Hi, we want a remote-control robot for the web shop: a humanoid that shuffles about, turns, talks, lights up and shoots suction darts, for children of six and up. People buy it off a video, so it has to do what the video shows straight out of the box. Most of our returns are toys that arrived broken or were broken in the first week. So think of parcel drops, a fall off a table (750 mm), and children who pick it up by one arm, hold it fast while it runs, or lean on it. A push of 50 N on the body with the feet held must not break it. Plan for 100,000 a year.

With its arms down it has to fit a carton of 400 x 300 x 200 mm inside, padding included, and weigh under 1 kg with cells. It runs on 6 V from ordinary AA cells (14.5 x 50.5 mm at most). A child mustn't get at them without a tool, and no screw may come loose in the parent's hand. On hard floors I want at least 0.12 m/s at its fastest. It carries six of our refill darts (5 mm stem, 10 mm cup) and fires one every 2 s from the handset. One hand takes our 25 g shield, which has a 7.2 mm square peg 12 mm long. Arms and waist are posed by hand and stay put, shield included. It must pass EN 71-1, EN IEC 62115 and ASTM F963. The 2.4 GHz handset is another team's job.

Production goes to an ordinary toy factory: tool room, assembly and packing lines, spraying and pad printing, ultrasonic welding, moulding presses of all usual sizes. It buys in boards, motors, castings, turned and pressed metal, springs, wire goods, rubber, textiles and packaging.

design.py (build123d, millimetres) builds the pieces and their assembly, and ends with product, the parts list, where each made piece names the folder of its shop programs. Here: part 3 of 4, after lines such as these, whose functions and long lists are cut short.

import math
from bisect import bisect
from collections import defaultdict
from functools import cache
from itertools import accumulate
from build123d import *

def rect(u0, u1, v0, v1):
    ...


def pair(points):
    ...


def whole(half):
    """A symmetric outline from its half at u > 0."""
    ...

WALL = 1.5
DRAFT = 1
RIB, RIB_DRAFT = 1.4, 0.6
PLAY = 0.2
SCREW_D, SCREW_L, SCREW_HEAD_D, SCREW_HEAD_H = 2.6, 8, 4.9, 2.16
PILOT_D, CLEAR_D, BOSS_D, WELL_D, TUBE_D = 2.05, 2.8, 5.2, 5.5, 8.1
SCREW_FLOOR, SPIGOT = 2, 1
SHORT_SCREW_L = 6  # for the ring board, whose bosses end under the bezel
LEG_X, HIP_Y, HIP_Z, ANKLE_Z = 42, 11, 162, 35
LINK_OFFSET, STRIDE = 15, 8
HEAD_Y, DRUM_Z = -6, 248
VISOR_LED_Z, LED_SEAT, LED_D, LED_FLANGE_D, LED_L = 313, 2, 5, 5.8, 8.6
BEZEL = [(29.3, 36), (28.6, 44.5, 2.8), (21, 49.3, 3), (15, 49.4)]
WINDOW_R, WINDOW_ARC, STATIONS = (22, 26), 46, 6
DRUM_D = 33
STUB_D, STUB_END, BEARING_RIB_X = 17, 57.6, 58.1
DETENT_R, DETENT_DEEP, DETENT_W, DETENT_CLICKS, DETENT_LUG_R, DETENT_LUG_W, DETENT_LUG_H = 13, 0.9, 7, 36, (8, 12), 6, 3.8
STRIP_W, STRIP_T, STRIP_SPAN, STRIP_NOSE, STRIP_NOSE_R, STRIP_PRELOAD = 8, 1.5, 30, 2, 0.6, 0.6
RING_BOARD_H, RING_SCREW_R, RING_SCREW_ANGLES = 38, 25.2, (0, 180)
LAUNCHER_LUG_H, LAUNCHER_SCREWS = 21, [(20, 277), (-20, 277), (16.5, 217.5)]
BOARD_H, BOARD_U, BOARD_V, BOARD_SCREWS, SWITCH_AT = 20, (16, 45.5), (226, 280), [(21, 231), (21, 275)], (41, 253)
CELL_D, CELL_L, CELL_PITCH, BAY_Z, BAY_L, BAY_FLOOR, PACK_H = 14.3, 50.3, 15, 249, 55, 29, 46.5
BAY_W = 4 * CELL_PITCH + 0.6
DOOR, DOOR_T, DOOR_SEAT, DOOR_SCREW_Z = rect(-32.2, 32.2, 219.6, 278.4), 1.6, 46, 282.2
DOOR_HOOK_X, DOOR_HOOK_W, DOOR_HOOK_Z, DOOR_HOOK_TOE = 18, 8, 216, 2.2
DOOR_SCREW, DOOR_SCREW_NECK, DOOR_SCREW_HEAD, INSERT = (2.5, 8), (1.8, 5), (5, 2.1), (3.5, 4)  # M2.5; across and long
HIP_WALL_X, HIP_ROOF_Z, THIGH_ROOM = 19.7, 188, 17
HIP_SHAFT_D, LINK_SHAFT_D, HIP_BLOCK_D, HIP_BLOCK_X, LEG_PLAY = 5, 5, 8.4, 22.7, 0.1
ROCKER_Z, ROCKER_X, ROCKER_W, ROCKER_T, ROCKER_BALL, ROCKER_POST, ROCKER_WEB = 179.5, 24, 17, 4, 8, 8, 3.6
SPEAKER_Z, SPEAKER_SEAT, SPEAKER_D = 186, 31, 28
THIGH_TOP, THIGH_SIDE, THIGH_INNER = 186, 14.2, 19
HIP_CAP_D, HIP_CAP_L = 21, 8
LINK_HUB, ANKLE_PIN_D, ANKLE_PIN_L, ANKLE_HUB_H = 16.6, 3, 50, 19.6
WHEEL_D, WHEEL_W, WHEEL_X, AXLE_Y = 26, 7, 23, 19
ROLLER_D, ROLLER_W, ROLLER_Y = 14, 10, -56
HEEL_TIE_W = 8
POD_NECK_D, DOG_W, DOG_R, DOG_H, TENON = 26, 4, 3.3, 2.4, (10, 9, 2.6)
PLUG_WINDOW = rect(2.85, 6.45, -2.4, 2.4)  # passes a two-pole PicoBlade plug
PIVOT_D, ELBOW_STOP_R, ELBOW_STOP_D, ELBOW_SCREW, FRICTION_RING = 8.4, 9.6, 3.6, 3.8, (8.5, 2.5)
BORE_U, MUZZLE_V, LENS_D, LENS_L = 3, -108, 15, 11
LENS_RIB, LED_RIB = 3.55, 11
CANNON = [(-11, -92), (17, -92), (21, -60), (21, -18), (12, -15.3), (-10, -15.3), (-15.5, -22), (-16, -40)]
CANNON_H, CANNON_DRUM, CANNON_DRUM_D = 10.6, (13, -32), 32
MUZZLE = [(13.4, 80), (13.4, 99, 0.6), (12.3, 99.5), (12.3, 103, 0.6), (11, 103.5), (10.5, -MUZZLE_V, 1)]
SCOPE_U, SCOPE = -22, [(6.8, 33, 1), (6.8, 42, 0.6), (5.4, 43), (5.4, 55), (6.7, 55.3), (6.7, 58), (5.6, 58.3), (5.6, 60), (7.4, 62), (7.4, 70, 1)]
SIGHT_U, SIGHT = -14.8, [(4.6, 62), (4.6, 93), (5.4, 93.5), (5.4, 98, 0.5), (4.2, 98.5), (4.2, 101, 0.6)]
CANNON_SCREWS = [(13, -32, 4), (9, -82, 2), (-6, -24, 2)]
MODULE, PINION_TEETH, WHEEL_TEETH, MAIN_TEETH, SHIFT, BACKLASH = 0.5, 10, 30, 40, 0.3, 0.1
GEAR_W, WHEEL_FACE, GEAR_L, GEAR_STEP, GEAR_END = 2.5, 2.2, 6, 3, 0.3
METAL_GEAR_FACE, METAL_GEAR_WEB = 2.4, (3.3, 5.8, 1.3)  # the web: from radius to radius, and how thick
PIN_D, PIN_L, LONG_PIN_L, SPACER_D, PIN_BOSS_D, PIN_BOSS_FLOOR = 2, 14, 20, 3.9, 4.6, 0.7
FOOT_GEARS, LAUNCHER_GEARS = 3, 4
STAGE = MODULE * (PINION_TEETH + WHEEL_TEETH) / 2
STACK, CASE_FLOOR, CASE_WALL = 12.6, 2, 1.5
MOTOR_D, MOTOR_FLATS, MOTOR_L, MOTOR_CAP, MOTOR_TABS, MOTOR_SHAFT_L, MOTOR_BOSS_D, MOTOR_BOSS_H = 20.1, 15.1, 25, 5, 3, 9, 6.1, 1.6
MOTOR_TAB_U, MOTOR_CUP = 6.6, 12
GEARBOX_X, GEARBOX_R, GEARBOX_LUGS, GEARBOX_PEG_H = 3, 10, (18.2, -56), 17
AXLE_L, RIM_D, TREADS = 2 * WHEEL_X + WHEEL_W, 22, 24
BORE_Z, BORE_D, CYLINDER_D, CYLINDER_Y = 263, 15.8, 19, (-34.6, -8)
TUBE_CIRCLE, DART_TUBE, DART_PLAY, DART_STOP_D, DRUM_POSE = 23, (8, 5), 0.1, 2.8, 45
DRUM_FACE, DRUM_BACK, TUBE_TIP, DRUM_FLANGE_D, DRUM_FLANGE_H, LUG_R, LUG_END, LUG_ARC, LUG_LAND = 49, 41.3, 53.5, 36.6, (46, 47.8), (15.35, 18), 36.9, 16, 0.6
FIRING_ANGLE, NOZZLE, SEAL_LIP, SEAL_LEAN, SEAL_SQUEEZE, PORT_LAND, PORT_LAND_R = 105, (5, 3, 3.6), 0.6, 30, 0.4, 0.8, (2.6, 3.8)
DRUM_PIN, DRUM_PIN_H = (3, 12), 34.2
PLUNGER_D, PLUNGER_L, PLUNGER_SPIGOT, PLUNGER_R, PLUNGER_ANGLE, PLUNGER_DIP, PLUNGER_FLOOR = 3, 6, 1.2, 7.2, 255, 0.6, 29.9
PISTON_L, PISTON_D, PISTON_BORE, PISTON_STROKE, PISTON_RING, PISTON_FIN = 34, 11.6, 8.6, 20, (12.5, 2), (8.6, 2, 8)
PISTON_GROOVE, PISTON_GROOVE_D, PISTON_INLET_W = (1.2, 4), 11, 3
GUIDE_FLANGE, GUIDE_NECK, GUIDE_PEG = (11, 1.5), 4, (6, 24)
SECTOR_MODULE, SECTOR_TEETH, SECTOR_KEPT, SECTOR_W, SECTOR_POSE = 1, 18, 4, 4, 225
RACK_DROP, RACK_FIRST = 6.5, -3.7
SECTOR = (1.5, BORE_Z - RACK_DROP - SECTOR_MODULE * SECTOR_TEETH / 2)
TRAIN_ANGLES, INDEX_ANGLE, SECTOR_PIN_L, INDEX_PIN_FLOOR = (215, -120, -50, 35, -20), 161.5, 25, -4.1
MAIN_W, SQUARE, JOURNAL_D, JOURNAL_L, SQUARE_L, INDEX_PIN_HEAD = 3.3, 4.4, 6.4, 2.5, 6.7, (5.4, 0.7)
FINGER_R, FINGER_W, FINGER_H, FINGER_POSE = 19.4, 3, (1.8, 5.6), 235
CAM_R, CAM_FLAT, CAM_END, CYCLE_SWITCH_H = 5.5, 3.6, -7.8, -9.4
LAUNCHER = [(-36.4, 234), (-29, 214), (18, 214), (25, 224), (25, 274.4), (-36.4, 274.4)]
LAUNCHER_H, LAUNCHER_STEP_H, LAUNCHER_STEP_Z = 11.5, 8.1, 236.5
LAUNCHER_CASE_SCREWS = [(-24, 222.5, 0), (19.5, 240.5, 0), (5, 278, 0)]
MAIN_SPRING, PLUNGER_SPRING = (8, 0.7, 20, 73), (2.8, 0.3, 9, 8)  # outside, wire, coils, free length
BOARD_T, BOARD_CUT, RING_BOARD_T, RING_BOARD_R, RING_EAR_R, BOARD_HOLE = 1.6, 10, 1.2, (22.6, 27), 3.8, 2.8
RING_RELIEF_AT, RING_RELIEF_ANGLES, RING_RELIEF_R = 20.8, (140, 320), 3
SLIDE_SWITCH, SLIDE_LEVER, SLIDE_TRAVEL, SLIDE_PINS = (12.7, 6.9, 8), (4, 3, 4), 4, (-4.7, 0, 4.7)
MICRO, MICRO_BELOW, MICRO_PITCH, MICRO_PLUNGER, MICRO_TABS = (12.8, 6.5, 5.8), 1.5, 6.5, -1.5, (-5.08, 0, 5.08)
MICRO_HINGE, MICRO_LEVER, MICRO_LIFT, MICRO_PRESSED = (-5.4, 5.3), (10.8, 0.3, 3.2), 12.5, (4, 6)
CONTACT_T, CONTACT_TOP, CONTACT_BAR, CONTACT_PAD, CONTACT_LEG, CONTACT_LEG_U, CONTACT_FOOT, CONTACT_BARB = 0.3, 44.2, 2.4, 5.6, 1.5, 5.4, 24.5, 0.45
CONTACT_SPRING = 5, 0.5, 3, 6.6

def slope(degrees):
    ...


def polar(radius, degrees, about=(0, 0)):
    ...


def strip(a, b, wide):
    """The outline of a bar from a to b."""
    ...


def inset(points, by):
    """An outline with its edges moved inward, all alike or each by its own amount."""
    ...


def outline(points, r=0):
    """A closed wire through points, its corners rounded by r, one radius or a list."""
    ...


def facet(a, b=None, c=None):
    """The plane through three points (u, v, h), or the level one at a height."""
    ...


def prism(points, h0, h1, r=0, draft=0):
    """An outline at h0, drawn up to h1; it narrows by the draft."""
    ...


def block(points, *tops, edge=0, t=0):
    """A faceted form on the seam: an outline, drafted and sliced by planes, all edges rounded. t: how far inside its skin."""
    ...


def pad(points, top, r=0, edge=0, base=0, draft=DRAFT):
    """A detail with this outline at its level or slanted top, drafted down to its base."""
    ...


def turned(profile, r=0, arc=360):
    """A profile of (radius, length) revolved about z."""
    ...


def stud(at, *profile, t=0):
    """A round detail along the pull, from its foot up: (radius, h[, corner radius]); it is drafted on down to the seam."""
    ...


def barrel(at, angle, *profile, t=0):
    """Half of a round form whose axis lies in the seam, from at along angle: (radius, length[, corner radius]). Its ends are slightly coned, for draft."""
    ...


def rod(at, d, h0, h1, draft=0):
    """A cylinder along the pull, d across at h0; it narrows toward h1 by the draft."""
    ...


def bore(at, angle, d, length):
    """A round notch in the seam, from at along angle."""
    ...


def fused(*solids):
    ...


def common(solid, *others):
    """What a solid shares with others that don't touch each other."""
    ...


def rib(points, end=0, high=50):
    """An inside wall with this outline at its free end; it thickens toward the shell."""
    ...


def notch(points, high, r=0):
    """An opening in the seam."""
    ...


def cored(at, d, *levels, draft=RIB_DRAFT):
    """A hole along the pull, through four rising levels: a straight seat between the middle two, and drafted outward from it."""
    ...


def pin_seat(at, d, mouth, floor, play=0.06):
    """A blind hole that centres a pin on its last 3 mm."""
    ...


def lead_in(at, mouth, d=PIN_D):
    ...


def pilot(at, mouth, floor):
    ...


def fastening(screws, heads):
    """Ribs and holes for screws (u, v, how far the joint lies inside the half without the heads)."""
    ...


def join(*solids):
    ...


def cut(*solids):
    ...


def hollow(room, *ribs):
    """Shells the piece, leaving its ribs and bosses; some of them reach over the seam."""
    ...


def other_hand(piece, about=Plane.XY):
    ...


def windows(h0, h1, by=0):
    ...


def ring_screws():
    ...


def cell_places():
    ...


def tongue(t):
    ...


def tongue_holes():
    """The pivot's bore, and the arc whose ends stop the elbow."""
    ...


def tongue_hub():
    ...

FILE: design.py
@cache
def cannon_form(t=0):
    casing = block(CANNON, CANNON_H, facet((-16, 0, 6), (-16, 9, 6), (-9, 0, CANNON_H)), edge=1.5, t=t)
    scope = barrel((SCOPE_U, 0), -90, *(SCOPE if not t else [(5.4, 34), (5.4, 60.5), (7.2, 62.5), (7.2, 69.5)]), t=t)
    sight = barrel((SIGHT_U, 0), -90, *(SIGHT if not t else [(4.6, 62), (4.4, 100)]), t=t)
    if t:
        sight = sight.cut(prism(CANNON, -5, 5, 0, DRAFT))  # the casing's wall runs on inside the sight
    muzzle = barrel((BORE_U, 0), -90, *(MUZZLE if not t else [(13.4, 80), (13.4, 95), (10.9, 103), (10.5, -MUZZLE_V)]), t=t)
    drum = stud(CANNON_DRUM, (CANNON_DRUM_D / 2, CANNON_H + 1.5, 1.5), (CANNON_DRUM_D / 2 - 6, CANNON_H + 4.5, 8), (0, CANNON_H + 5.4), t=t)
    return fused(casing, scope, sight, muzzle, drum, block(rect(SCOPE_U, -8, -58, -44), 3.6, t=t), *tongue(t))


def cannon_notches():
    return [bore((BORE_U, MUZZLE_V + 2.6), -90, LENS_D + 0.2, 6), bore((BORE_U, MUZZLE_V + LENS_RIB + 2), -90, LENS_D - 4, 3), bore((BORE_U, MUZZLE_V + LED_RIB + 3), -90, LED_D + 0.1, 5), notch(strip(polar(9, 135), polar(16, 135), 5), 1.8)]


@cache
def cannon_skin():
    with BuildPart() as gun:
        join(cannon_form())
        join(pad([(-8, -84), (-1, -84), (-1, -50), (-8, -44)], CANNON_H + 1.4, edge=0.6, base=5), pad([(1, -82), (15, -82), (17, -52), (1, -48)], CANNON_H + 0.9, edge=0.4, base=5))
        join(*[pad(strip((-7, v), (-2, v - 2.5), 1.3), CANNON_H + 2.1, base=8) for v in range(-74, -49, 4)], *[pad(strip((4, v), (14, v - 3), 1.6), CANNON_H + 1.7, base=8) for v in range(-75, -52, 5)])
        join(*[pad(rect(-16.9, -12, v, v + 1.2), 5) for v in range(-32, -22, 3)], *[stud(polar(18, a, CANNON_DRUM), (2, CANNON_H + 2.2, 1.2)) for a in range(150, 211, 10)], stud((SCOPE_U, -51), (2.6, 7, 0.8)))
    return gun.part


def cannon_half(outer):
    tubes, wells = fastening(CANNON_SCREWS, not outer)
    with BuildPart() as gun:
        join(cannon_skin())
        holders = [rib(rect(BORE_U - 16, BORE_U + 16, MUZZLE_V + v, MUZZLE_V + v + RIB)) for v in (LENS_RIB, LED_RIB)]
        hollow(cannon_form(WALL), *tubes, tongue_hub(), *holders)
        cut(*wells, *tongue_holes(), *cannon_notches())
    return gun.part


def make_cannon_outer():
    return cannon_half(True)


def make_cannon_inner():
    return other_hand(cannon_half(False))


def make_cannon_lens():
    r = LENS_D / 2
    with BuildPart() as lens:
        join(turned([(0, -3.3), (r + 1, -3.3), (r + 1, -1.9), (r, -1.9), (r - 0.05, 3.5), (r - 0.7, 4), (r - 0.8, LENS_L), (r - 2.6, LENS_L), (r - 2.8, LENS_L - 0.7), (0, LENS_L - 0.2)], [0, 0, 0, 0, 0, 0, 0.8, 0, 0, 0]))
        cut(rod((0, 0), LENS_D - 3.8, -3.3, LENS_L - 2.2, DRAFT))
    return lens.part


# ---------------------------------------------------------------- gears


def teeth(module, count, shift=0, kept=None, less=0):
    """An involute outline, pressure angle 20 degrees, with a tooth along +u; kept: a sector of so many teeth; less: how far it is set back all round."""
    pitch, angle = module * count / 2, math.radians(20)
    base, root, tip = pitch * math.cos(angle), pitch + module * (shift - 1.25) - less, pitch + module * (1 + shift - 0.4 * max(shift, 0)) - less
    involute = lambda a: math.tan(a) - a
    thick = module * (math.pi / 2 + 2 * shift * math.tan(angle) - BACKLASH * (1 + 0.5 * bool(kept))) - 2 * less / math.cos(angle)
    half = lambda r: math.degrees(thick / 2 / pitch + involute(angle) - involute(math.acos(base / max(r, base))))
    start = max(root, base)
    flank = [start, start + 0.4 * (tip - start), tip]
    edges, step, blend = [], 360 / count, 0.4 * module * (shift > 0)  # a pinion's teeth spread at the root
    foot = half(root) + math.degrees(0.45 * blend / root)
    for k in range(kept or count):
        at = lambda r, side: polar(r, k * step + side * half(r))
        below = lambda side: [Edge.make_line(*ends) for ends in ((polar(root, k * step + side * foot), at(root + blend, side)), (at(root + blend, side), at(start, side))) if math.dist(*ends) > 0.001]
        edges += [*below(-1), Edge.make_three_point_arc(*[at(r, -1) for r in flank]), Edge.make_line(at(tip, -1), at(tip, 1)), Edge.make_three_point_arc(*[at(r, 1) for r in flank[::-1]]), *below(1)[::-1]]
        after = 360 if k + 1 == kept else (k + 1) * step
        edges.append(Edge.make_three_point_arc(*[polar(root, a) for a in (k * step + foot, (k * step + after) / 2, after - foot)]))
    return Face(Wire(edges))


def toothed(face, h0, h1):
    return Solid.extrude(face.moved(Pos(0, 0, h0)), (0, 0, h1 - h0))


def in_mesh(phase, at, count, other_at, other_count):
    """The angle of a tooth of the other gear, when one of this gear's stands at phase."""
    line = math.degrees(math.atan2(other_at[1] - at[1], other_at[0] - at[0]))
    return line + 180 + 180 / other_count - (phase - line) * count / other_count


def train_phases(last_at, last_count, last_phase, places):
    """The angles of the compound gears and the motor's pinion, from the last wheel back."""
    phases = []
    for at in places:
        last_phase = in_mesh(last_phase, last_at, last_count, at, PINION_TEETH)
        last_at, last_count = at, WHEEL_TEETH
        phases.append(last_phase)
    return phases


def press_bore(d, h0, h1):
    """A bore 0.06 tight, with a lead-in at h0."""
    way, r = math.copysign(1, h1 - h0), d / 2 - 0.03
    return turned([(0, h0), (r + 0.25, h0), (r, h0 + 0.3 * way), (r, h1), (0, h1)])


def make_motor_pinion():
    with BuildPart() as pinion:
        join(toothed(teeth(MODULE, PINION_TEETH, SHIFT), 0, GEAR_L - 1))
        cut(press_bore(PIN_D, 0, GEAR_L - 1))
    return pinion.part


def make_compound_gear():
    with BuildPart() as gear:
        join(toothed(teeth(MODULE, WHEEL_TEETH, -SHIFT), 0, WHEEL_FACE), toothed(teeth(MODULE, PINION_TEETH, SHIFT), 1, GEAR_L))
        cut(rod((0, 0), PIN_D + 0.1, -1, GEAR_L + 1))
    return gear.part


def make_metal_gear():
    low, (hub, rim, web) = WHEEL_FACE - METAL_GEAR_FACE, METAL_GEAR_WEB
    ends = [teeth(MODULE, PINION_TEETH, SHIFT, less=(h - WHEEL_FACE) * slope(RIB_DRAFT)).outer_wire().moved(Pos(0, 0, h)) for h in (1, GEAR_L)]
    with BuildPart() as gear:
        join(toothed(teeth(MODULE, WHEEL_TEETH, -SHIFT), low, WHEEL_FACE), Solid.make_loft(ends, ruled=True))
        cut(rod((0, 0), PIN_D + 0.1, -1, GEAR_L + 1))
        cut(turned([(hub + 0.2, low + web), (rim - 0.2, low + web), (rim, WHEEL_FACE + 0.1), (hub, WHEEL_FACE + 0.1)], [0.4, 0.4, 0, 0]))
    return gear.part


def make_axle_gear():
    hub = 3 * GEAR_STEP
    with BuildPart() as gear:
        join(toothed(teeth(MODULE, WHEEL_TEETH, -SHIFT), hub, hub + GEAR_W), rod((0, 0), SPACER_D + 0.1, hub + GEAR_STEP, hub - 2, RIB_DRAFT))
        cut(cored((0, 0), PIN_D - 0.06, hub - 3, hub - 1, hub + GEAR_STEP, hub + GEAR_STEP))
    return gear.part


def make_main_gear():
    shank = MAIN_W + JOURNAL_L
    with BuildPart() as gear:
        join(toothed(teeth(MODULE, MAIN_TEETH, -SHIFT), 0, MAIN_W), rod((0, 0), JOURNAL_D, 1, shank), pad(inset(rect(-SQUARE / 2, SQUARE / 2, -SQUARE / 2, SQUARE / 2), 0.04), shank + SQUARE_L, 0.4, base=1, draft=RIB_DRAFT))
        cut(cored((0, 0), PIN_D + 0.1, -1, -1, 2.8, shank + SQUARE_L + 1))
    return gear.part


def square_hole(h0, h1, over):
    half = (SQUARE + over) / 2
    return prism(rect(-half, half, -half, half), h0, h1, 0.4 + over / 2)


def make_sector_gear():
    """Its cam has a flat that faces the cycle switch when the launcher is at rest."""
    top = main_gear_h() - JOURNAL_L
    with BuildPart() as gear:
        join(toothed(teeth(SECTOR_MODULE, SECTOR_TEETH, kept=SECTOR_KEPT).rotate(Axis.Z, SECTOR_POSE), -SECTOR_W / 2, SECTOR_W / 2), rod((0, 0), 8.6, 0, top))
        join(rod((0, 0), 2 * CAM_R, -1, CAM_END, RIB_DRAFT).cut(prism(rect(CAM_FLAT, 9, -9, 9), CAM_END - 1, 0, 0, -RIB_DRAFT)))
        cut(square_hole(top - SQUARE_L - 0.2, top + 1, 0.08), rod((0, 0), PIN_D + 0.1, CAM_END - 1, top))
    return gear.part


def make_index_finger():
    """A sector of one tooth, which pushes the drum on by a lug."""
    with BuildPart() as finger:
        join(*[rod((0, 0), 9.6, FINGER_H[0], end, DRAFT) for end in (0, SQUARE_L)], prism([(0, -3.6), (FINGER_R - 6, -FINGER_W / 2), (FINGER_R, -FINGER_W / 2), (FINGER_R, FINGER_W / 2), (FINGER_R - 6, FINGER_W / 2), (0, 3.6)], *FINGER_H, [0, 0, 1.44, 1.44, 0, 0]))
        cut(square_hole(-1, SQUARE_L + 1, 0.08))
    return finger.part


# ---------------------------------------------------------------- foot drive


def can(at, grow, h0, h1, draft=0):
    """The motor's section, made larger all round."""
    flat = MOTOR_FLATS / 2 + grow
    return common(rod(at, MOTOR_D + 2 * grow, h0, h1, draft), prism(rect(at[0] - 20, at[0] + 20, at[1] - flat, at[1] + flat), min(h0, h1) - 0.5, max(h0, h1) + 0.5, 0, draft * math.copysign(1, h1 - h0)))[0]


def motor_cup(at, floor):
    """The cup that grips the can at its floor, and what is cut from it."""
    return can(at, 1.6, floor - 1, floor + MOTOR_CUP, DRAFT), [can(at, -0.045, floor, floor + 2.8), can(at, -0.045, floor + 2.8, floor + MOTOR_CUP + 1, -DRAFT), rod(at, MOTOR_BOSS_D + 0.1, floor - 4, floor + 1)]


def foot_train():
    """From the axle forward: the compound gears, then the motor."""
    return [(-(k + 1) * STAGE, 0) for k in range(FOOT_GEARS + 1)]


def gear_h(k, count):
    """Where the k-th compound gear from the output begins, above the motor's wall."""
    return GEAR_END + (count - 1 - k) * GEAR_STEP


def pin_floors(k, count):
    """The floors of the two seats of that gear's pin, which take the longest pin that ISO 2338 allows. The output's pin goes 2.6 into the tray."""
    low = max(gear_h(k, count) - 5.6, PIN_BOSS_FLOOR - CASE_FLOOR)
    return low, low + PIN_L + 0.5


def tray_seats(places, wall=0):
    """The bosses and the holes for a train's pins in the tray; the motor's wall lies at the given level."""
    count, bosses, holes = len(places) - 1, [], []
    for k, at in enumerate(places[:count]):
        mouth, floor = wall + gear_h(k, count) + GEAR_L + GEAR_END, wall + pin_floors(k, count)[1]
        bosses.append(rod(at, SPACER_D, mouth, 20, -RIB_DRAFT) if k else rod(at, PIN_BOSS_D, mouth + 1, floor + PIN_BOSS_FLOOR, DRAFT))
        holes += [pin_seat(at, PIN_D, mouth - 1, floor), lead_in(at, mouth)]
    return bosses, holes


def wall_seats(places, wall=0):
    """Their like in the half that carries the motor, as it lies in its mould."""
    count, bosses, holes = len(places) - 1, [], []
    for k, at in enumerate(places[:count]):
        mouth = GEAR_END - wall - gear_h(k, count)
        bosses += [rod(at, SPACER_D, mouth, 1 - wall + 4 * (wall < 0), -RIB_DRAFT)] * (k < count - 1)
        holes.append(pin_seat(at, PIN_D, mouth - 2, -wall - pin_floors(k, count)[0]))
    return bosses, holes


def gearbox_outline(t=0):
    return inset(rect(foot_train()[-1][0] - GEARBOX_R, GEARBOX_R, -GEARBOX_R, GEARBOX_R), t)


def make_gearbox_tray():
    lugs, ((boss, *spacers), seats) = [(u, 0) for u in GEARBOX_LUGS], tray_seats(foot_train())
    hub = WHEEL_X - WHEEL_W / 2 - GEARBOX_X - 0.3
    with BuildPart() as tray:
        join(prism(gearbox_outline(), 0, STACK + CASE_FLOOR, GEARBOX_R - 0.5, RIB_DRAFT), prism(rect(*sorted(GEARBOX_LUGS), -1, 1), 0, STACK, 0, RIB_DRAFT))
        join(*[rod(p, BOSS_D, -0.7, 0) for p in lugs], *[rod(p, BOSS_D, 0, GEARBOX_PEG_H, RIB_DRAFT) for p in lugs], boss, rod((0, 0), PIN_BOSS_D, STACK + 1, hub, DRAFT))
        hollow(prism(gearbox_outline(CASE_WALL), -1, STACK, GEARBOX_R - 0.5 - CASE_WALL, RIB_DRAFT), *spacers)
        cut(*seats, cored((0, 0), PIN_D + 0.15, STACK - 1, hub - 2.8, 20, 20), *[pilot(p, -1, 20) for p in lugs])
    return tray.part


def axle_hub_h():
    return WHEEL_X - WHEEL_W / 2 + GEARBOX_X - 1


def make_gearbox_plate():
    lugs, motor, (spacers, seats) = [(u, 0) for u in GEARBOX_LUGS], foot_train()[-1], wall_seats(foot_train())
    cup, seat = motor_cup(motor, CASE_FLOOR)
    with BuildPart() as plate:
        join(prism(gearbox_outline(), 0, CASE_FLOOR, GEARBOX_R - 0.5), prism(rect(GEARBOX_LUGS[1] - 4.2, GEARBOX_LUGS[0] + 4.2, -4.2, 4.2), 0, CASE_FLOOR, 4))
        join(can(motor, 1.6, 0, CASE_FLOOR - 1), cup, rod((0, 0), 5.4, 1, axle_hub_h(), RIB_DRAFT))
        join(*spacers)
        cut(*seat, *seats, cored((0, 0), PIN_D + 0.15, -1, axle_hub_h() - 2.8, 30, 30))
        cut(*[rod(p, CLEAR_D, -1, 3) for p in lugs], *[rod(p, BOSS_D + 0.15, -1, 0.8) for p in lugs])
    return other_hand(plate.part)


def gearbox_posts(outer):
    """Sockets in the foot that take the gearbox by its two lugs, and a post behind its motor. The rear socket clears the tyre as stretched on its rim, and runs on into the heel's wall."""
    end = (GEARBOX_X + STACK + CASE_FLOOR if outer else CASE_FLOOR - GEARBOX_X) + 0.1
    places = [(AXLE_Y + u, WHEEL_D / 2) for u in GEARBOX_LUGS]
    holes = [rod(p, BOSS_D - 0.1 * outer + 0.05, end - 1, 41, RIB_DRAFT) for p in places]
    sockets = [rod(p, BOSS_D + 2.6, end, 40, -RIB_DRAFT).cut(hole) for p, hole in zip(places, holes)]
    (u, v), r = places[0], HEEL_TIE_W / 2
    sockets.append(prism(rect(u - r, u + 3 * r, v - r, v + r), max(end, 1), 40, r - 0.2, -RIB_DRAFT).cut(holes[0]))
    return sockets + [rod((AXLE_Y + foot_train()[-1][0], WHEEL_D / 2), 3, end + MOTOR_L + MOTOR_TABS / 2 + 0.1, 40, -RIB_DRAFT)] * (not outer)


def make_wheel():
    r, w = RIM_D / 2, WHEEL_W
    with BuildPart() as wheel:
        join(turned([(0, 0), (r + 1, 0), (r + 1, 1), (r, 1), (r - 0.06, w), (r - 1.4, w), (r - 1.6, 1.6), (2.7, 1.6), (2.5, w), (0, w)]))
        cut(press_bore(PIN_D, 0, w))
    return wheel.part


def make_tyre():
    with BuildPart() as tyre:
        join(rod((0, 0), WHEEL_D, 1, WHEEL_W))
        cut(rod((0, 0), RIM_D - 0.6, 0, WHEEL_W + 1), *[rod(polar(WHEEL_D / 2 + 0.15, (k + 0.5) * 360 / TREADS), 1.3, 0, WHEEL_W + 1) for k in range(TREADS)])
    return tyre.part


def make_roller():
    r, w = ROLLER_D / 2, ROLLER_W / 2
    half = [(PIN_D / 2 + 0.08, w), (2.4, w), (2.5, 0.9), (r - 1.8, 0.9), (r - 1.7, w - 0.3), (r - 0.4, w - 0.3), (r - 0.04, w - 0.8)]
    with BuildPart() as roller:
        join(turned([*half, (r, 0), *[(a, -b) for a, b in half[::-1]]]))
    return roller.part


def wire_pin(d, long):
    """Cut from wire, with chamfered ends. Where a hub is pressed on, it has a knurl that is drawn smooth"""
    with BuildPart() as pin:
        Cylinder(d / 2, long)
        chamfer(pin.edges().filter_by(GeomType.CIRCLE), d / 10)
    return pin.part


def make_axle():
    return wire_pin(PIN_D, AXLE_L)


def hip_shaft_l():
    return 2 * round(LEG_X + THIGH_SIDE + HIP_CAP_L - 2.3)


def make_hip_shaft():
    return wire_pin(HIP_SHAFT_D, hip_shaft_l())


def link_shaft_l():
    return 2 * (LEG_X + 5)


def make_link_shaft():
    return wire_pin(LINK_SHAFT_D, link_shaft_l())


def make_ankle_pin():
    return wire_pin(ANKLE_PIN_D, ANKLE_PIN_L)


# ---------------------------------------------------------------- hips


def double_cone(at, d, half):
    """A hub across the parting, drafted both ways."""
    r, end = d / 2, d / 2 - half * slope(RIB_DRAFT)
    return turned([(0, -half), (end, -half), (r, 0), (end, half), (0, half)]).moved(Pos(*at))


def make_leg_link():
    """Die-cast; the straight middles of its bores are reamed."""
    long = HIP_Z - ANKLE_Z
    with BuildPart() as link:
        join(prism(rect(-3.9, 3.9, -long, 0), -1.2, 1.2), double_cone((0, 0), 8, 5), double_cone((0, -long), 6.8, LINK_HUB))
        web = pad(rect(-0.6, 0.6, -long, 0), 3.6, draft=RIB_DRAFT)
        join(web, web.mirror(Plane.XY))
        cut(*[cored((0, v), d + LEG_PLAY, -20, -2.8, 2.8, 20) for v, d in ((0, LINK_SHAFT_D), (-long, ANKLE_PIN_D))])
    return link.part


def hip_bores():
    return [(0, HIP_SHAFT_D - 0.03), (-LINK_OFFSET, LINK_SHAFT_D - 0.03)]


def hip_block(holes):
    """Carries the hip shaft and the links' shaft. The rocker's post is the top of a web, flatted to the web's thickness."""
    seat, top, r = ROCKER_Z - HIP_Z - ROCKER_T / 2 - 0.1, ROCKER_Z - HIP_Z + ROCKER_T / 2 + 0.7, ROCKER_POST / 2
    with BuildPart() as piece:
        join(turned([(0, seat - 1), (r, seat - 1), (r, top - 0.5), (r - 0.5, top), (0, top)]).rotate(Axis.Z, 90).rotate(Axis.X, -90))
        Box(40, 60, ROCKER_WEB, mode=Mode.INTERSECT)
        join(prism([(-LINK_OFFSET, 0), (3, 0), (r + 1.2, seat), (-r - 1.2, seat), (-LINK_OFFSET, 3)], -ROCKER_WEB / 2, ROCKER_WEB / 2))
        join(double_cone((0, 0), HIP_BLOCK_D, HIP_BLOCK_X), double_cone((-LINK_OFFSET, 0), HIP_BLOCK_D, HIP_BLOCK_X))
        for hand in (lambda s: s, lambda s: s.mirror(Plane.XY)):
            join(hand(prism(rect(-LINK_OFFSET, 0, -1.1, 1.1), 0, HIP_BLOCK_X - 1, 0, RIB_DRAFT)), hand(prism(rect(-LINK_OFFSET / 2 - 1, -LINK_OFFSET / 2 + 1, -5.5, 5.5), 0, HIP_WALL_X - 0.3, 0, RIB_DRAFT)))
        cut(*holes)
    return piece.part


def make_hip_block():
    return hip_block([rod((u, 0), d, -30, 30) for u, d in hip_bores()])


def make_rocker():
    """Its ends are slices of balls. A push of 50 N on the body with both feet held stresses it and its post to 25 MPa."""
    neck = ROCKER_X - 0.3 * ROCKER_BALL
    with BuildPart() as rocker:
        with Locations((ROCKER_X, 0, 0), (-ROCKER_X, 0, 0)):
            Sphere(ROCKER_BALL / 2)
        Box(4 * ROCKER_X, ROCKER_W, ROCKER_T, mode=Mode.INTERSECT)
        with BuildSketch():
            Polygon(*whole([(3, -ROCKER_W / 2), (neck, -3), (neck, 3), (3, ROCKER_W / 2)]), align=None)
        extrude(amount=ROCKER_T / 2, both=True)
        Cylinder(ROCKER_POST / 2 + 0.08, 2 * ROCKER_T, mode=Mode.SUBTRACT)
    return rocker.part


# ---------------------------------------------------------------- detents of shoulders and waist


def make_detent_wheel():
    """Built with its stop lug along +u. Its notches are right-angled; two dogs key it to the pod's stub."""
    step, mouth = 360 / DETENT_CLICKS, math.degrees(DETENT_DEEP / DETENT_R)
    at = lambda k, a, r=DETENT_R: polar(r, k * step + a)
    rim = [e for k in range(DETENT_CLICKS) for e in (Edge.make_line(at(k, -mouth), at(k, 0, DETENT_R - DETENT_DEEP)), Edge.make_line(at(k, 0, DETENT_R - DETENT_DEEP), at(k, mouth)), Edge.make_three_point_arc(at(k, mouth), at(k, step / 2), at(k + 1, -mouth)))]
    with BuildPart() as wheel:
        join(toothed(Face(Wire(rim)), 0, DETENT_W))
        cut(rod((0, 0), 2 * DETENT_R - 5, SCREW_FLOOR, DETENT_W + 1, -DRAFT))
        join(pad(rect(*DETENT_LUG_R, -DETENT_LUG_W / 2, DETENT_LUG_W / 2), DETENT_W + DETENT_LUG_H, 0.5, base=1, draft=RIB_DRAFT))
        join(*common(rod((0, 0), STUB_D - 0.2, -DOG_H, 1), *[prism(rect(-DOG_W / 2, DOG_W / 2, *sorted((s * DOG_R, s * STUB_D))), -5, 5) for s in (1, -1)]))
        cut(rod((0, 0), CLEAR_D, -1, 3), prism(PLUG_WINDOW, -1, 3, 0.5))
    return wheel.part


def make_detent_strip():
    """Its back lies on u = 0 and its nose points to -u; the hooked ends lie outside the two seats."""
    end, t = STRIP_SPAN / 2 + RIB + 0.3, STRIP_T
    half = [(-t - STRIP_NOSE, 0), (-t, STRIP_NOSE), (-t, end + t), (2, end + t), (2, end), (0, end), (0, 1.3), (-1.2, 0)]
    profile = half + [(u, -v) for u, v in half[-2:0:-1]]
    with BuildPart() as leaf:
        join(prism(profile, 0, STRIP_W, [STRIP_NOSE_R] + [0.3] * (len(profile) - 1)))
    return leaf.part


# ---------------------------------------------------------------- launcher


def launcher_train():
    """From the sector back: the compound gears, then the motor."""
    places, at = [], SECTOR
    for k, angle in enumerate(TRAIN_ANGLES):
        at = polar(STAGE if k else MODULE * (MAIN_TEETH + PINION_TEETH) / 2, angle, at)
        places.append(at)
    return places


def index_axis():
    return polar(MODULE * (MAIN_TEETH + PINION_TEETH) / 2, INDEX_ANGLE, launcher_train()[0])


def stack_h():
    return CASE_FLOOR - LAUNCHER_STEP_H


def main_gear_h():
    return stack_h() + gear_h(0, LAUNCHER_GEARS) + GEAR_L - MAIN_W


def cycle_switch_at():
    """The cam runs off the lever's tip, and presses it midway between where it switches and its stop."""
    return SECTOR[0] + CAM_R + MICRO_PRESSED[1], SECTOR[1] + MICRO_PRESSED[0]


def index_pin_l():
    return main_gear_h() + MAIN_W + JOURNAL_L + SQUARE_L + GEAR_END - INDEX_PIN_FLOOR


def make_sector_pin():
    return wire_pin(PIN_D, SECTOR_PIN_L)


def sector_seat(mouth):
    """A boss outside each half of the case, and the hole in which the sector's pin goes 3 mm deep or more."""
    floor = SECTOR_PIN_L / 2 + 0.15
    return rod(SECTOR, PIN_BOSS_D, LAUNCHER_H - 1, floor + PIN_BOSS_FLOOR, DRAFT), [pin_seat(SECTOR, PIN_D, 0, floor), lead_in(SECTOR, mouth)]


def make_index_pin():
    """Its head keeps the finger on the gear's square. The end that is pressed home in the lid has a knurl that is drawn smooth"""
    r, long, (across, high) = PIN_D / 2, index_pin_l(), INDEX_PIN_HEAD
    with BuildPart() as pin:
        join(turned([(0, 0), (r - 0.2, 0), (r, 0.2), (r, long), (across / 2, long), (across / 2, long + high), (0, long + high)]))
    return pin.part


def launcher_form(tray, t=0):
    """t is the side wall; the floors are a little thicker."""
    top, floor = LAUNCHER[-1][1], t * CASE_FLOOR / CASE_WALL - t
    bevel = facet((0, top, 4.7), (9, top, 4.7), (0, BORE_Z + 4.7, LAUNCHER_H))
    u, v, _ = LAUNCHER_CASE_SCREWS[2]
    ear = block(rect(u - 5.5, u + 5.5, top - 6, v + 5.5), 9, t=t)
    if tray:
        return fused(block(LAUNCHER, LAUNCHER_H - floor, bevel, t=t), ear)
    deep = common(block(LAUNCHER, LAUNCHER_H - 0.3 * floor, bevel, t=t), fused(prism(rect(-50, 50, LAUNCHER_STEP_Z + t, 290), -2, 20, 0, DRAFT), prism(rect(-50, 50, 200, 290), -2, LAUNCHER_STEP_H - t - floor)))
    return fused(*deep, ear)


def launcher_notches(tray):
    front, back, neck = LAUNCHER[0][0], LAUNCHER[3][0], GUIDE_NECK / 2 + 0.05
    wires = [notch(rect(back - 3, back + 1, 246, 251), LAUNCHER_H + 1)] if tray else []
    return [notch(rect(front - 1, front + CASE_WALL + 0.4, LAUNCHER_STEP_Z, BORE_Z + 0.5), 4.2 if tray else 6.6), notch(rect(back - 3, back + 1, BORE_Z - neck - 0.05, BORE_Z + neck + 0.05), neck), *wires]


def launcher_lug(screw, v0, v1):
    u, (reach, v) = -LAUNCHER_LUG_H, screw
    return prism(rect(u - 0.2, u + 2.2, v0, v1), 0, reach + 4, 0, RIB_DRAFT).cut(prism(rect(u - 2, u + 4, v - CLEAR_D / 2, v + CLEAR_D / 2), reach - CLEAR_D / 2, reach + 5, 0, -RIB_DRAFT))


def piston_guides():
    reach, thick, _ = PISTON_FIN
    return [rib(rect(CYLINDER_Y[1] + 0.2, 26, *sorted(BORE_Z + s * (thick / 2 + 0.2 + k) for k in (0, RIB))), PISTON_D / 2 + 0.4) for s in (1, -1)]

def make_launcher_tray():
    (u, v), ((boss, *spacers), seats) = cycle_switch_at(), tray_seats(launcher_train(), stack_h())
    sector_boss, sector_hole = sector_seat(LAUNCHER_H - CASE_FLOOR)
    top, low = LAUNCHER_SCREWS[0][1], LAUNCHER_SCREWS[2][1]
    with BuildPart() as tray:
        join(launcher_form(True), launcher_lug(LAUNCHER_SCREWS[0], top - 8, top + 4), launcher_lug(LAUNCHER_SCREWS[2], LAUNCHER[1][1] - 0.4, low + 4), boss, sector_boss)
        spacers += [rod((u + 1, v - 4.6), 3, CYCLE_SWITCH_H + MICRO[2] + 0.1, 20, -RIB_DRAFT)]
        hollow(launcher_form(True, CASE_WALL), *spacers, *piston_guides(), *fastening(LAUNCHER_CASE_SCREWS, False)[0])
        cut(*launcher_notches(True), *seats, *sector_hole, rod(index_axis(), JOURNAL_D + 0.15, 5, 15))
        cut(turned(rect(3.5, 7.5, LAUNCHER_H - CASE_FLOOR - 0.2, LAUNCHER_H - CASE_FLOOR + 0.6)).moved(Pos(*SECTOR)))  # clears the main gear's gate
    return tray.part


def make_launcher_lid():
    places, (u, v) = launcher_train(), cycle_switch_at()
    tubes, wells = fastening(LAUNCHER_CASE_SCREWS, True)
    (spacers, seats), (sector_boss, sector_hole) = wall_seats(places, stack_h()), sector_seat(0.2 - CAM_END)
    cup, seat = motor_cup(places[-1], LAUNCHER_STEP_H)
    top = LAUNCHER_SCREWS[0][1]
    with BuildPart() as lid:
        join(launcher_form(False), cup, launcher_lug(LAUNCHER_SCREWS[0], top - 8, top + 4), sector_boss)
        spacers += [rod(SECTOR, 5, -CAM_END + 0.2, 20), rod(index_axis(), SPACER_D, -main_gear_h() + GEAR_END, 20, -DRAFT)]
        spacers.append(rib(strip(places[0], (places[0][0], LAUNCHER_STEP_Z), SPACER_D - 0.3), -stack_h() + 0.1))
        shelf = rib(rect(-31, -14, BORE_Z - CYLINDER_D / 2 - 0.1 - RIB, BORE_Z - CYLINDER_D / 2 - 0.1), -3)
        switch = [prism(rect(u - 4, u + 1.4, v - 6, v + 6), -CYCLE_SWITCH_H, 20), *[rod((u, v + s * MICRO_PITCH / 2), 1.74, -CYCLE_SWITCH_H - 4.5, 20, -0.8) for s in (1, -1)]]
        hollow(launcher_form(False, CASE_WALL), *spacers, *tubes, *piston_guides(), shelf, *switch)
        cut(*wells, *seat, *launcher_notches(False), *seats, *sector_hole, pin_seat(index_axis(), PIN_D, -9, -INDEX_PIN_FLOOR, -0.06))
    return other_hand(lid.part)


def drum_point(r, angle):
    return polar(r, angle, (0, DRUM_Z))


def port_h():
    return DRUM_BACK - PORT_LAND


def make_cylinder():
    """Built like the chest, with h forward. Its front plate carries the nozzle, the drum's pressed pin and the detent's plunger."""
    front, back = -CYLINDER_Y[0], -CYLINDER_Y[1]
    axis, nozzle, centre, plunger = (0, BORE_Z), drum_point(TUBE_CIRCLE / 2, FIRING_ANGLE), (0, DRUM_Z), drum_point(PLUNGER_R, PLUNGER_ANGLE)
    with BuildPart() as cylinder:
        join(rod(axis, CYLINDER_D, front, back, 0.55), prism(rect(-9.2, 9.2, LAUNCHER_STEP_Z + CASE_WALL + 0.25, BORE_Z), front - 1.6, front))
        join(rod(nozzle, NOZZLE[0] + 0.3, front - 1, front + NOZZLE[2], RIB_DRAFT), rod(centre, 6.8, front - 1, DRUM_BACK - 0.4, RIB_DRAFT))
        join(*[rod(plunger, PLUNGER_D + 2.3, front - 1, end, RIB_DRAFT) for end in (port_h() - 0.3, PLUNGER_FLOOR - 1.2)])
        cut(rod(axis, BORE_D - 0.1, front - 1.6, back - 1, -0.55), rod(axis, BORE_D + 0.8, back, back + 1, 20), rod(nozzle, NOZZLE[1] - 0.3, front - 3, 50, -RIB_DRAFT))
        cut(cored(centre, DRUM_PIN[0] - 0.08, DRUM_PIN_H, DRUM_PIN_H, DRUM_PIN_H + 2.8, DRUM_BACK), rod(plunger, PLUNGER_D - 0.04, PLUNGER_FLOOR, 50, -RIB_DRAFT))
    return cylinder.part


def seal_lip():
    """The outer and the inner corner of the lip's edge, above the cylinder's plate."""
    tip = DART_STOP_D / 2 + 0.45, port_h() + SEAL_SQUEEZE + CYLINDER_Y[0]
    return tip, polar(SEAL_LIP, 270 - SEAL_LEAN, tip)


def make_nozzle_seal():
    """A sleeve on the nozzle, and a thin lip that leans inward, clear of the nozzle's end. It lies on the drum with 1 N, and the air of the shot presses it tight."""
    r, (outer, inner) = NOZZLE[0] / 2, seal_lip()
    root = lambda corner, radius: (radius, corner[1] - (radius - corner[0]) * slope(SEAL_LEAN))
    with BuildPart() as seal:
        join(turned([(r, 0), (r + 0.95, 0), root(outer, r + 0.85), outer, inner, root(inner, r - 0.05)], [0, 0, 0.5, 0, 0, 0]))
    return seal.part


def piston_front():
    return CYLINDER_Y[0] + 1.6


def make_piston():
    """Built along u from its face, about its axis; its rack is underneath.

    The O-ring floats in its groove and is the pump's inlet valve. On the draw it lags against the front flange, and air goes
    under it and through two notches in that flange; on the shot it lies against the rear flange, and seals there and in the bore."""
    r, groove, (front, rear), (reach, thick, long) = BORE_D / 2 - 0.2, PISTON_GROOVE_D / 2, PISTON_GROOVE, PISTON_FIN
    pitch, first = math.pi * SECTOR_MODULE, SECTOR[0] + RACK_FIRST - piston_front()
    tip, root = -RACK_DROP - 0.95 * SECTOR_MODULE, -RACK_DROP + 1.2 * SECTOR_MODULE
    width = lambda v: pitch / 4 - 0.08 + (v + RACK_DROP) * slope(20)
    with BuildPart() as piston:
        join(turned([(0, 0), (r - 0.3, 0), (r, 0.3), (r, front - 0.05), (groove, front), (groove, rear), (r, rear + 0.05), (r, rear + 1.3), (PISTON_D / 2, rear + 1.4), (PISTON_D / 2, PISTON_L - 0.2), (0, PISTON_L)]).rotate(Axis.Z, 90).rotate(Axis.Y, 90))
        cut(prism(rect(rear + 2, PISTON_L + 1, -9, root), -9, 9))
        inlet = prism(rect(-1, front + 0.5, -PISTON_INLET_W / 2, PISTON_INLET_W / 2), groove + 0.05, 9)
        cut(inlet, inlet.mirror(Plane.XY))
        join(*[prism([(u - width(tip), tip), (u + width(tip), tip), (u + width(root + 0.4), root + 0.4), (u - width(root + 0.4), root + 0.4)], -SECTOR_W / 2 - 0.2, SECTOR_W / 2 + 0.2) for k in range(SECTOR_KEPT) for u in [first - k * pitch]])
        join(prism(rect(PISTON_L - long, PISTON_L - 0.5, -thick / 2, thick / 2), -reach, reach))
        cut(piston_bore())
    return piston.part


def piston_bore(over=1):
    return rod((0, 0), PISTON_BORE - 0.2, 1.6, PISTON_L + over, -0.5).rotate(Axis.Y, 90)


def make_spring_guide():
    """Built along u from the spring's end. Its square neck lies in the back wall and its two flanges straddle it, so that the lid alone holds the spring while the tray goes on."""
    (across, thick), (peg, long), neck = GUIDE_FLANGE, GUIDE_PEG, GUIDE_NECK / 2
    outer = thick + CASE_WALL + 0.3
    with BuildPart() as guide:
        join(prism(rect(-long, 0, -0.7, 0.7), -peg, peg), prism(rect(-long, 0, -peg, peg), -0.7, 0.7))
        add(turned([(0, -long), (peg / 2 - 1, -long), (peg / 2, 2 - long), (peg / 2, 0), (0, 0)]).rotate(Axis.Z, 45).rotate(Axis.Y, 90), mode=Mode.INTERSECT)
        join(turned([(0, 0), (across / 2, 0), (across / 2, thick), (1, thick), (1, outer), (across / 2 - 1.5, outer), (across / 2 - 1, outer + 0.3), (across / 2 - 1, outer + 1.2), (0, outer + 1.2)]).rotate(Axis.Z, 90).rotate(Axis.Y, 90))
        join(prism(rect(thick, outer, -neck, neck), -neck, neck))
    return guide.part


def lug_angle():
    """Where the finger leaves a lug's trailing face."""
    u, v = index_axis()
    return math.degrees(math.asin((v + math.sqrt(FINGER_R**2 - (LUG_END + u) ** 2) - DRUM_Z) / LUG_R[0]))


def make_drum():
    """Six barrels take the darts' 5 mm stems with play, and only their last millimetre holds a stem lightly on its shoulder.
    The lugs taper outward like ratchet teeth, so that the finger finds its way between them wherever a hand has left the drum.

    Lugs, dimples, pockets, and a ramped land round each port, so that the seal touches nothing else"""
    r, (inner, outer), (low, high), (flat, ramp) = DRUM_D / 2, LUG_R, DRUM_FLANGE_H, PORT_LAND_R
    angles = [k * 360 / STATIONS for k in range(STATIONS)]
    barrels = [Pos(*polar(TUBE_CIRCLE / 2, DRUM_POSE + a)) for a in angles]
    tube, stem, stop, floor, shoulder = DART_TUBE[0] / 2, DART_TUBE[1] / 2, DART_STOP_D / 2, DRUM_FACE - 1.8, DRUM_BACK + 0.6
    with BuildPart() as drum:
        join(turned([(0, DRUM_FACE), (r, DRUM_FACE), (r, high), (DRUM_FLANGE_D / 2, high), (DRUM_FLANGE_D / 2, low), (r + 0.3, low), (r + 0.2, DRUM_BACK), (5.8, DRUM_BACK), (5.7, floor), (3.3, floor), (3.2, DRUM_BACK), (0, DRUM_BACK)]))
        join(*[turned([(0, DRUM_FACE - 1), (tube + 0.1, DRUM_FACE - 1), (tube, TUBE_TIP), (0, TUBE_TIP)], [0, 0, 0.7, 0]).moved(at) for at in barrels], turned([(0, DRUM_FACE - 1), (3.6, DRUM_FACE - 1), (3.5, DRUM_FACE + 2.5), (0, DRUM_FACE + 2.5)], [0, 0, 0.7, 0]))
        join(*[turned([(0, port_h()), (flat, port_h()), (ramp, DRUM_BACK), (ramp, DRUM_BACK + 0.2), (0, DRUM_BACK + 0.2)], [0, 1, 0, 0, 0]).moved(at) for at in barrels])
        lug = [polar(inner, 0), polar(outer, 0), (outer, LUG_LAND), polar(inner + LUG_LAND, LUG_ARC), polar(inner, LUG_ARC), polar(inner, LUG_ARC / 2)]
        join(*[prism(lug, LUG_END, low + 0.2, 0, -RIB_DRAFT).rotate(Axis.Z, lug_angle() + a) for a in angles])
        cut(*[prism([(9, -0.9), (14.4, -2.6), (14.4, 2.6), (9, 0.9)], DRUM_BACK - 0.1, floor, 0.7, RIB_DRAFT).rotate(Axis.Z, PLUNGER_ANGLE + a) for a in angles])
        barrel_bore = [(0, port_h() - 1), (stop, port_h() - 1), (stop, shoulder), (stem, shoulder), (stem + DART_PLAY / 2, shoulder + 1), (stem + DART_PLAY / 2 + 0.1, TUBE_TIP - 0.4), (stem + 0.6, TUBE_TIP + 0.1), (0, TUBE_TIP + 0.1)]
        cut(*[turned(barrel_bore).moved(at) for at in barrels], rod((0, 0), 4.4, DRUM_FACE - 1.2, TUBE_TIP))
        cut(pin_seat((0, 0), DRUM_PIN[0], DRUM_BACK - 1, DRUM_PIN_H + DRUM_PIN[1] + 0.3, 0.12), lead_in((0, 0), DRUM_BACK, DRUM_PIN[0] + 0.2))
        cut(*[Solid.make_sphere(PLUNGER_D / 2 + 0.02).moved(Pos(*polar(PLUNGER_R, PLUNGER_ANGLE + a), DRUM_BACK + PLUNGER_DIP - PLUNGER_D / 2)) for a in angles])
    return drum.part


def plunger_h():
    return DRUM_BACK + PLUNGER_DIP - PLUNGER_L


def make_plunger():
    """Built from the spring's end. With the spring relaxed, 2 mm of it are still guided in its bore."""
    r, spigot = PLUNGER_D / 2, PLUNGER_SPRING[0] / 2 - PLUNGER_SPRING[1] - 0.1
    with BuildPart() as plunger:
        with BuildSketch(Plane.XZ):
            with BuildLine():
                Polyline((0, PLUNGER_L), (0, -PLUNGER_SPIGOT), (spigot - 0.2, -PLUNGER_SPIGOT), (spigot, 0), (r - 0.05, 0), (r, PLUNGER_L - r))
                CenterArc((0, PLUNGER_L - r), r, 0, 90)
            make_face()
        revolve(axis=Axis.Z)
    return plunger.part


def coil(outside, wire, long):
    with BuildPart() as spring:
        with BuildSketch():
            Circle(outside / 2)
            Circle(outside / 2 - wire, mode=Mode.SUBTRACT)
        extrude(amount=long)
    return spring.part


def main_spring_ends():
    return piston_front() + 1.6, LAUNCHER[3][0] - CASE_WALL - 0.12 - GUIDE_FLANGE[1]


def make_main_spring():
    front, back = main_spring_ends()
    return coil(*MAIN_SPRING[:2], back - front)


def make_plunger_spring():
    return coil(*PLUNGER_SPRING[:2], plunger_h() - PLUNGER_FLOOR)


# ---------------------------------------------------------------- lights, boards and supply


def make_light_ring():
    """Six light pipes on a ring, which stands on the ring board by four feet."""
    at, seat = (0, DRUM_Z), RING_BOARD_H + 3
    with BuildPart() as ring:
        join(*common(stud(at, *BEZEL, t=0.2), *windows(seat + 1, 55, -0.12)))
        join(rod(at, 2 * WINDOW_R[1] + 1.4, seat, seat + 1.4).cut(rod(at, DRUM_FLANGE_D + 1.4, 30, 50), *[rod(p, BOSS_D + 0.6, 30, 50) for p in ring_screws()]))
        join(*[rod(drum_point(24.5, a), 2.4, RING_BOARD_H + 0.05, seat + 0.5) for a in (60, 120, 240, 300)])
    return ring.part


def ring_reliefs():
    return [polar(RING_RELIEF_AT, a) for a in RING_RELIEF_ANGLES]


def make_ring_board():
    """The index finger swings through a relief in its inner edge. There are two, so that the board fits either way round."""
    with BuildPart() as board:
        with BuildSketch():
            Circle(RING_BOARD_R[1])
            with PolarLocations(RING_SCREW_R, 2):
                Circle(RING_EAR_R)
            Circle(RING_BOARD_R[0], mode=Mode.SUBTRACT)
            with PolarLocations(RING_SCREW_R, 2):
                Circle(BOARD_HOLE / 2, mode=Mode.SUBTRACT)
            with Locations(*ring_reliefs()):
                Circle(RING_RELIEF_R, mode=Mode.SUBTRACT)
        extrude(amount=RING_BOARD_T)
    return board.part


def board_outline():
    wide, high = BOARD_U[1] - BOARD_U[0], BOARD_V[1] - BOARD_V[0]
    return [(0, 0), (wide - BOARD_CUT, 0), (wide, BOARD_CUT), (wide, high), (0, high)]


def make_main_board():
    """Built as seen from the front, about its lower left corner; the power switch stands on its back."""
    u, v = BOARD_U[0], BOARD_V[0]
    with BuildPart() as board:
        with BuildSketch():
            add(Face(outline(board_outline(), 1.5)))
            with Locations(*[(a - u, b - v) for a, b in BOARD_SCREWS]):
                Circle(BOARD_HOLE / 2, mode=Mode.SUBTRACT)
            with Locations(*[(SWITCH_AT[0] - u, SWITCH_AT[1] - v + k) for k in SLIDE_PINS]):
                Circle(0.75, mode=Mode.SUBTRACT)
        extrude(amount=BOARD_T)
    return board.part


def contact_legs(poles):
    reach = (poles - 1) * CELL_PITCH / 2 + CONTACT_LEG_U
    return -reach, reach


def contact_outline(poles):
    """A rigid pad for each pole lies on the bay's end wall and stands on its floor, between two legs whose barbs snap behind that floor. The legs point to -v."""
    leg, pad_end = contact_legs(poles)[1], ((poles - 1) * CELL_PITCH + CONTACT_PAD) / 2
    inner, outer = leg - CONTACT_LEG / 2, leg + CONTACT_LEG / 2
    floor, catch, foot = (h - CONTACT_TOP for h in (BAY_FLOOR, BAY_FLOOR - WALL - 0.2, CONTACT_FOOT))
    gap = [(pad_end - CONTACT_PAD, -CONTACT_BAR), (pad_end - CONTACT_PAD, floor)] * (poles - 1)
    return whole([*gap, (pad_end, floor), (pad_end, -CONTACT_BAR), (inner, -CONTACT_BAR), (inner, foot), (outer - 0.2, foot), (outer + CONTACT_BARB, catch), (outer, catch), (outer, 0)])


def contact(poles):
    with BuildPart() as piece:
        join(prism(contact_outline(poles), 0, CONTACT_T))
    return piece.part


def contact_spring_l():
    return BAY_L - 2 * CONTACT_T - CELL_L


def make_contact_spring():
    return coil(*CONTACT_SPRING[:2], contact_spring_l())


def make_link_contact():
    return contact(2)


def make_end_contact():
    return contact(1)


def contact_places():
    """Poles, place across and end of the bay (1 above, -1 below) of the five contacts that put the cells in series."""
    cells = cell_places()
    return [(2, -CELL_PITCH, -1), (2, CELL_PITCH, -1), (2, 0, 1), (1, cells[0], 1), (1, cells[3], 1)]


def contact_slots():
    """Each leaves its leg room to spring inward."""
    reach = (CONTACT_LEG / 2 + 0.05, -CONTACT_LEG / 2 - CONTACT_BARB - 0.1)
    return [prism(rect(*sorted(u + leg + k * math.copysign(1, leg) for k in reach), *sorted(BAY_Z + end * (BAY_L / 2 + k) for k in (0.02, -1))), BAY_FLOOR - 3, BAY_FLOOR + 0.5) for poles, u, end in contact_places() for leg in contact_legs(poles)]


def door_tabs(by=0):
    """The slots under the bay that take the door's two hooks."""
    return pair(inset(rect(DOOR_HOOK_X - DOOR_HOOK_W / 2, DOOR_HOOK_X + DOOR_HOOK_W / 2, DOOR_HOOK_Z, DOOR[0][1]), [by, by, -by, by]))


def door_outline(by=0):
    ear = prism(inset(rect(-5, 5, BAY_Z, DOOR_SCREW_Z + 3.8), by), DOOR_SEAT, DOOR_SEAT + DOOR_T, 3)
    return fused(prism(inset(DOOR, by), DOOR_SEAT, DOOR_SEAT + DOOR_T, 2), ear, *[prism(o, DOOR_SEAT, DOOR_SEAT + DOOR_T) for o in door_tabs(by)])


def door_toe_h():
    return PACK_H - WALL - 0.1


def battery_door(hole):
    """Hooked in at its lower edge and screwed at the top. Its hole is tapped M2.5, so that the necked screw stays in it."""
    root, top = DOOR_HOOK_Z + PLAY, door_toe_h()
    hook = [(root - DOOR_HOOK_TOE, top - WALL), (root + WALL, top - WALL), (root + WALL, DOOR_SEAT + 0.5), (root, DOOR_SEAT + 0.5), (root, top), (root - DOOR_HOOK_TOE + 0.8, top), (root - DOOR_HOOK_TOE, top - 0.4)]
    with BuildPart() as door:
        join(door_outline(PLAY))
        join(*[prism(rect(-BAY_W / 2 + 1, BAY_W / 2 - 1, BAY_Z + v - 0.6, BAY_Z + v + 0.6), BAY_FLOOR + CELL_D + 0.4, DOOR_SEAT + 0.5) for v in (-14, 14)])
        join(*[prism(hook, u - DOOR_HOOK_W / 2 + PLAY, u + DOOR_HOOK_W / 2 - PLAY, [0, 1.2, 0, 0, 0, 0, 0]).moved(Location(Plane.YZ)) for u in (DOOR_HOOK_X, -DOOR_HOOK_X)])
        cut(rod((0, DOOR_SCREW_Z), hole, 40, 50))
    return other_hand(door.part)


def make_battery_door():
    return battery_door(DOOR_SCREW[0])


# ---------------------------------------------------------------- bought parts


def tapping_screw(long):
    with BuildPart() as screw:
        join(turned([(0, -long), (0.25, -long), (SCREW_D / 2, 2.08 - long), (SCREW_D / 2, 0), (SCREW_HEAD_D / 2, 0), (SCREW_HEAD_D / 2, 1.25), (1.65, SCREW_HEAD_H), (0, SCREW_HEAD_H)]))
        with Locations((0, 0, SCREW_HEAD_H)):
            for angle in (0, 90):
                Box(2.6, 0.6, 2.4, rotation=(0, 0, angle), mode=Mode.SUBTRACT)
    return screw.part


def make_screw():
    return tapping_screw(SCREW_L)


def make_short_screw():
    return tapping_screw(SHORT_SCREW_L)


def make_door_screw():
    (d, long), (neck, shank), (head, high) = DOOR_SCREW, DOOR_SCREW_NECK, DOOR_SCREW_HEAD
    with BuildPart() as screw:
        join(turned([(0, -long), (d / 2 - 0.3, -long), (d / 2, 0.3 - long), (d / 2, -shank), (neck / 2, 0.3 - shank), (neck / 2, 0), (head / 2, 0), (head / 2, 1.2), (1.6, high), (0, high)]))
        with Locations((0, 0, high)):
            for angle in (0, 90):
                Box(2.6, 0.6, 2.4, rotation=(0, 0, angle), mode=Mode.SUBTRACT)
    return screw.part


def make_door_insert():
    """Set hot; its knurl is drawn smooth"""
    with BuildPart() as insert:
        join(turned(rect(DOOR_SCREW[0] / 2, INSERT[0] / 2, -INSERT[1], 0)))
    return insert.part


def dowel(d, long):
    with BuildPart() as pin:
        Cylinder(d / 2, long, align=(Align.CENTER, Align.CENTER, Align.MIN))
        chamfer(pin.edges().filter_by(GeomType.CIRCLE), d / 10)
    return pin.part


def make_gear_pin():
    return dowel(PIN_D, PIN_L)


def make_long_pin():
    return dowel(PIN_D, LONG_PIN_L)


def make_drum_pin():
    return dowel(*DRUM_PIN)


def o_ring(bore_d, cord):
    with BuildPart() as ring:
        Torus((bore_d + cord) / 2, cord / 2)
    return ring.part


def make_piston_ring():
    return o_ring(*PISTON_RING)


def make_friction_ring():
    return o_ring(*FRICTION_RING)


def make_motor():
    with BuildPart() as motor:
        join(can((0, 0), 0, MOTOR_CAP - MOTOR_L, 0))
        fillet(motor.faces().sort_by(Axis.Z)[-1].edges(), 0.9)
        join(can((0, 0), -0.5, -MOTOR_L, MOTOR_CAP - MOTOR_L), rod((0, 0), MOTOR_BOSS_D, -MOTOR_L - MOTOR_TABS / 2, MOTOR_BOSS_H))
        join(*[prism(rect(u - 0.2, u + 0.2, -1, 1), -MOTOR_L - MOTOR_TABS, -MOTOR_L) for u in (MOTOR_TAB_U, -MOTOR_TAB_U)])
        cut(rod((0, 0), PIN_D + 0.04, -MOTOR_BOSS_H - 1, 3))
    return motor.part


def make_motor_shaft():
    with BuildPart() as shaft:
        join(rod((0, 0), PIN_D, -MOTOR_BOSS_H - 0.9, MOTOR_SHAFT_L))
        chamfer(shaft.edges().group_by(Axis.Z)[-1], 0.2)
    return shaft.part


def make_capacitor():
    """A ceramic disc behind the motor's end cap, its leads bent to the two terminals."""
    h = -MOTOR_L - 1.6
    with BuildPart() as capacitor:
        join(turned(rect(0, 2.1, h - 1.1, h + 1.1), [0, 0.9, 0.9, 0]).moved(Pos(0, 5.3)))
        join(*[prism(o, h - 0.22, h + 0.22) for lead in (rect(1, MOTOR_TAB_U + 0.2, 4.6, 5.05), rect(MOTOR_TAB_U - 0.2, MOTOR_TAB_U + 0.2, 1, 5)) for o in pair(lead)])
    return capacitor.part


def make_led():
    r = LED_D / 2
    with BuildPart() as led:
        join(turned([(0, 0), (LED_FLANGE_D / 2, 0), (LED_FLANGE_D / 2, 1), (r, 1), (r, LED_L), (0, LED_L)], [0, 0, 0, 0, 2.35, 0]), prism(rect(-1.5, 1.5, -0.25, 0.25), -4, 0))
    return led.part


def make_cell():
    with BuildPart() as cell:
        join(turned([(0, 0), (CELL_D / 2, 0), (CELL_D / 2, CELL_L - 1.2), (2.55, CELL_L - 1.2), (2.55, CELL_L), (0, CELL_L)], [0, 0.5, 0.5, 0, 0, 0]))
    return cell.part


def make_speaker():
    r = SPEAKER_D / 2
    with BuildPart() as speaker:
        join(turned([(0, -1), (4.8, -1.8), (r - 2.8, -0.4), (r - 2, -0.4), (r - 2, 0), (r, 0), (r, -1.1), (r - 2.3, -1.1), (r - 2.6, -3.1), (6.75, -3.1), (6.75, -5), (0, -5)]), prism(rect(-2.6, 2.6, -10.7, -7.1), -3.8, -3))
    return speaker.part
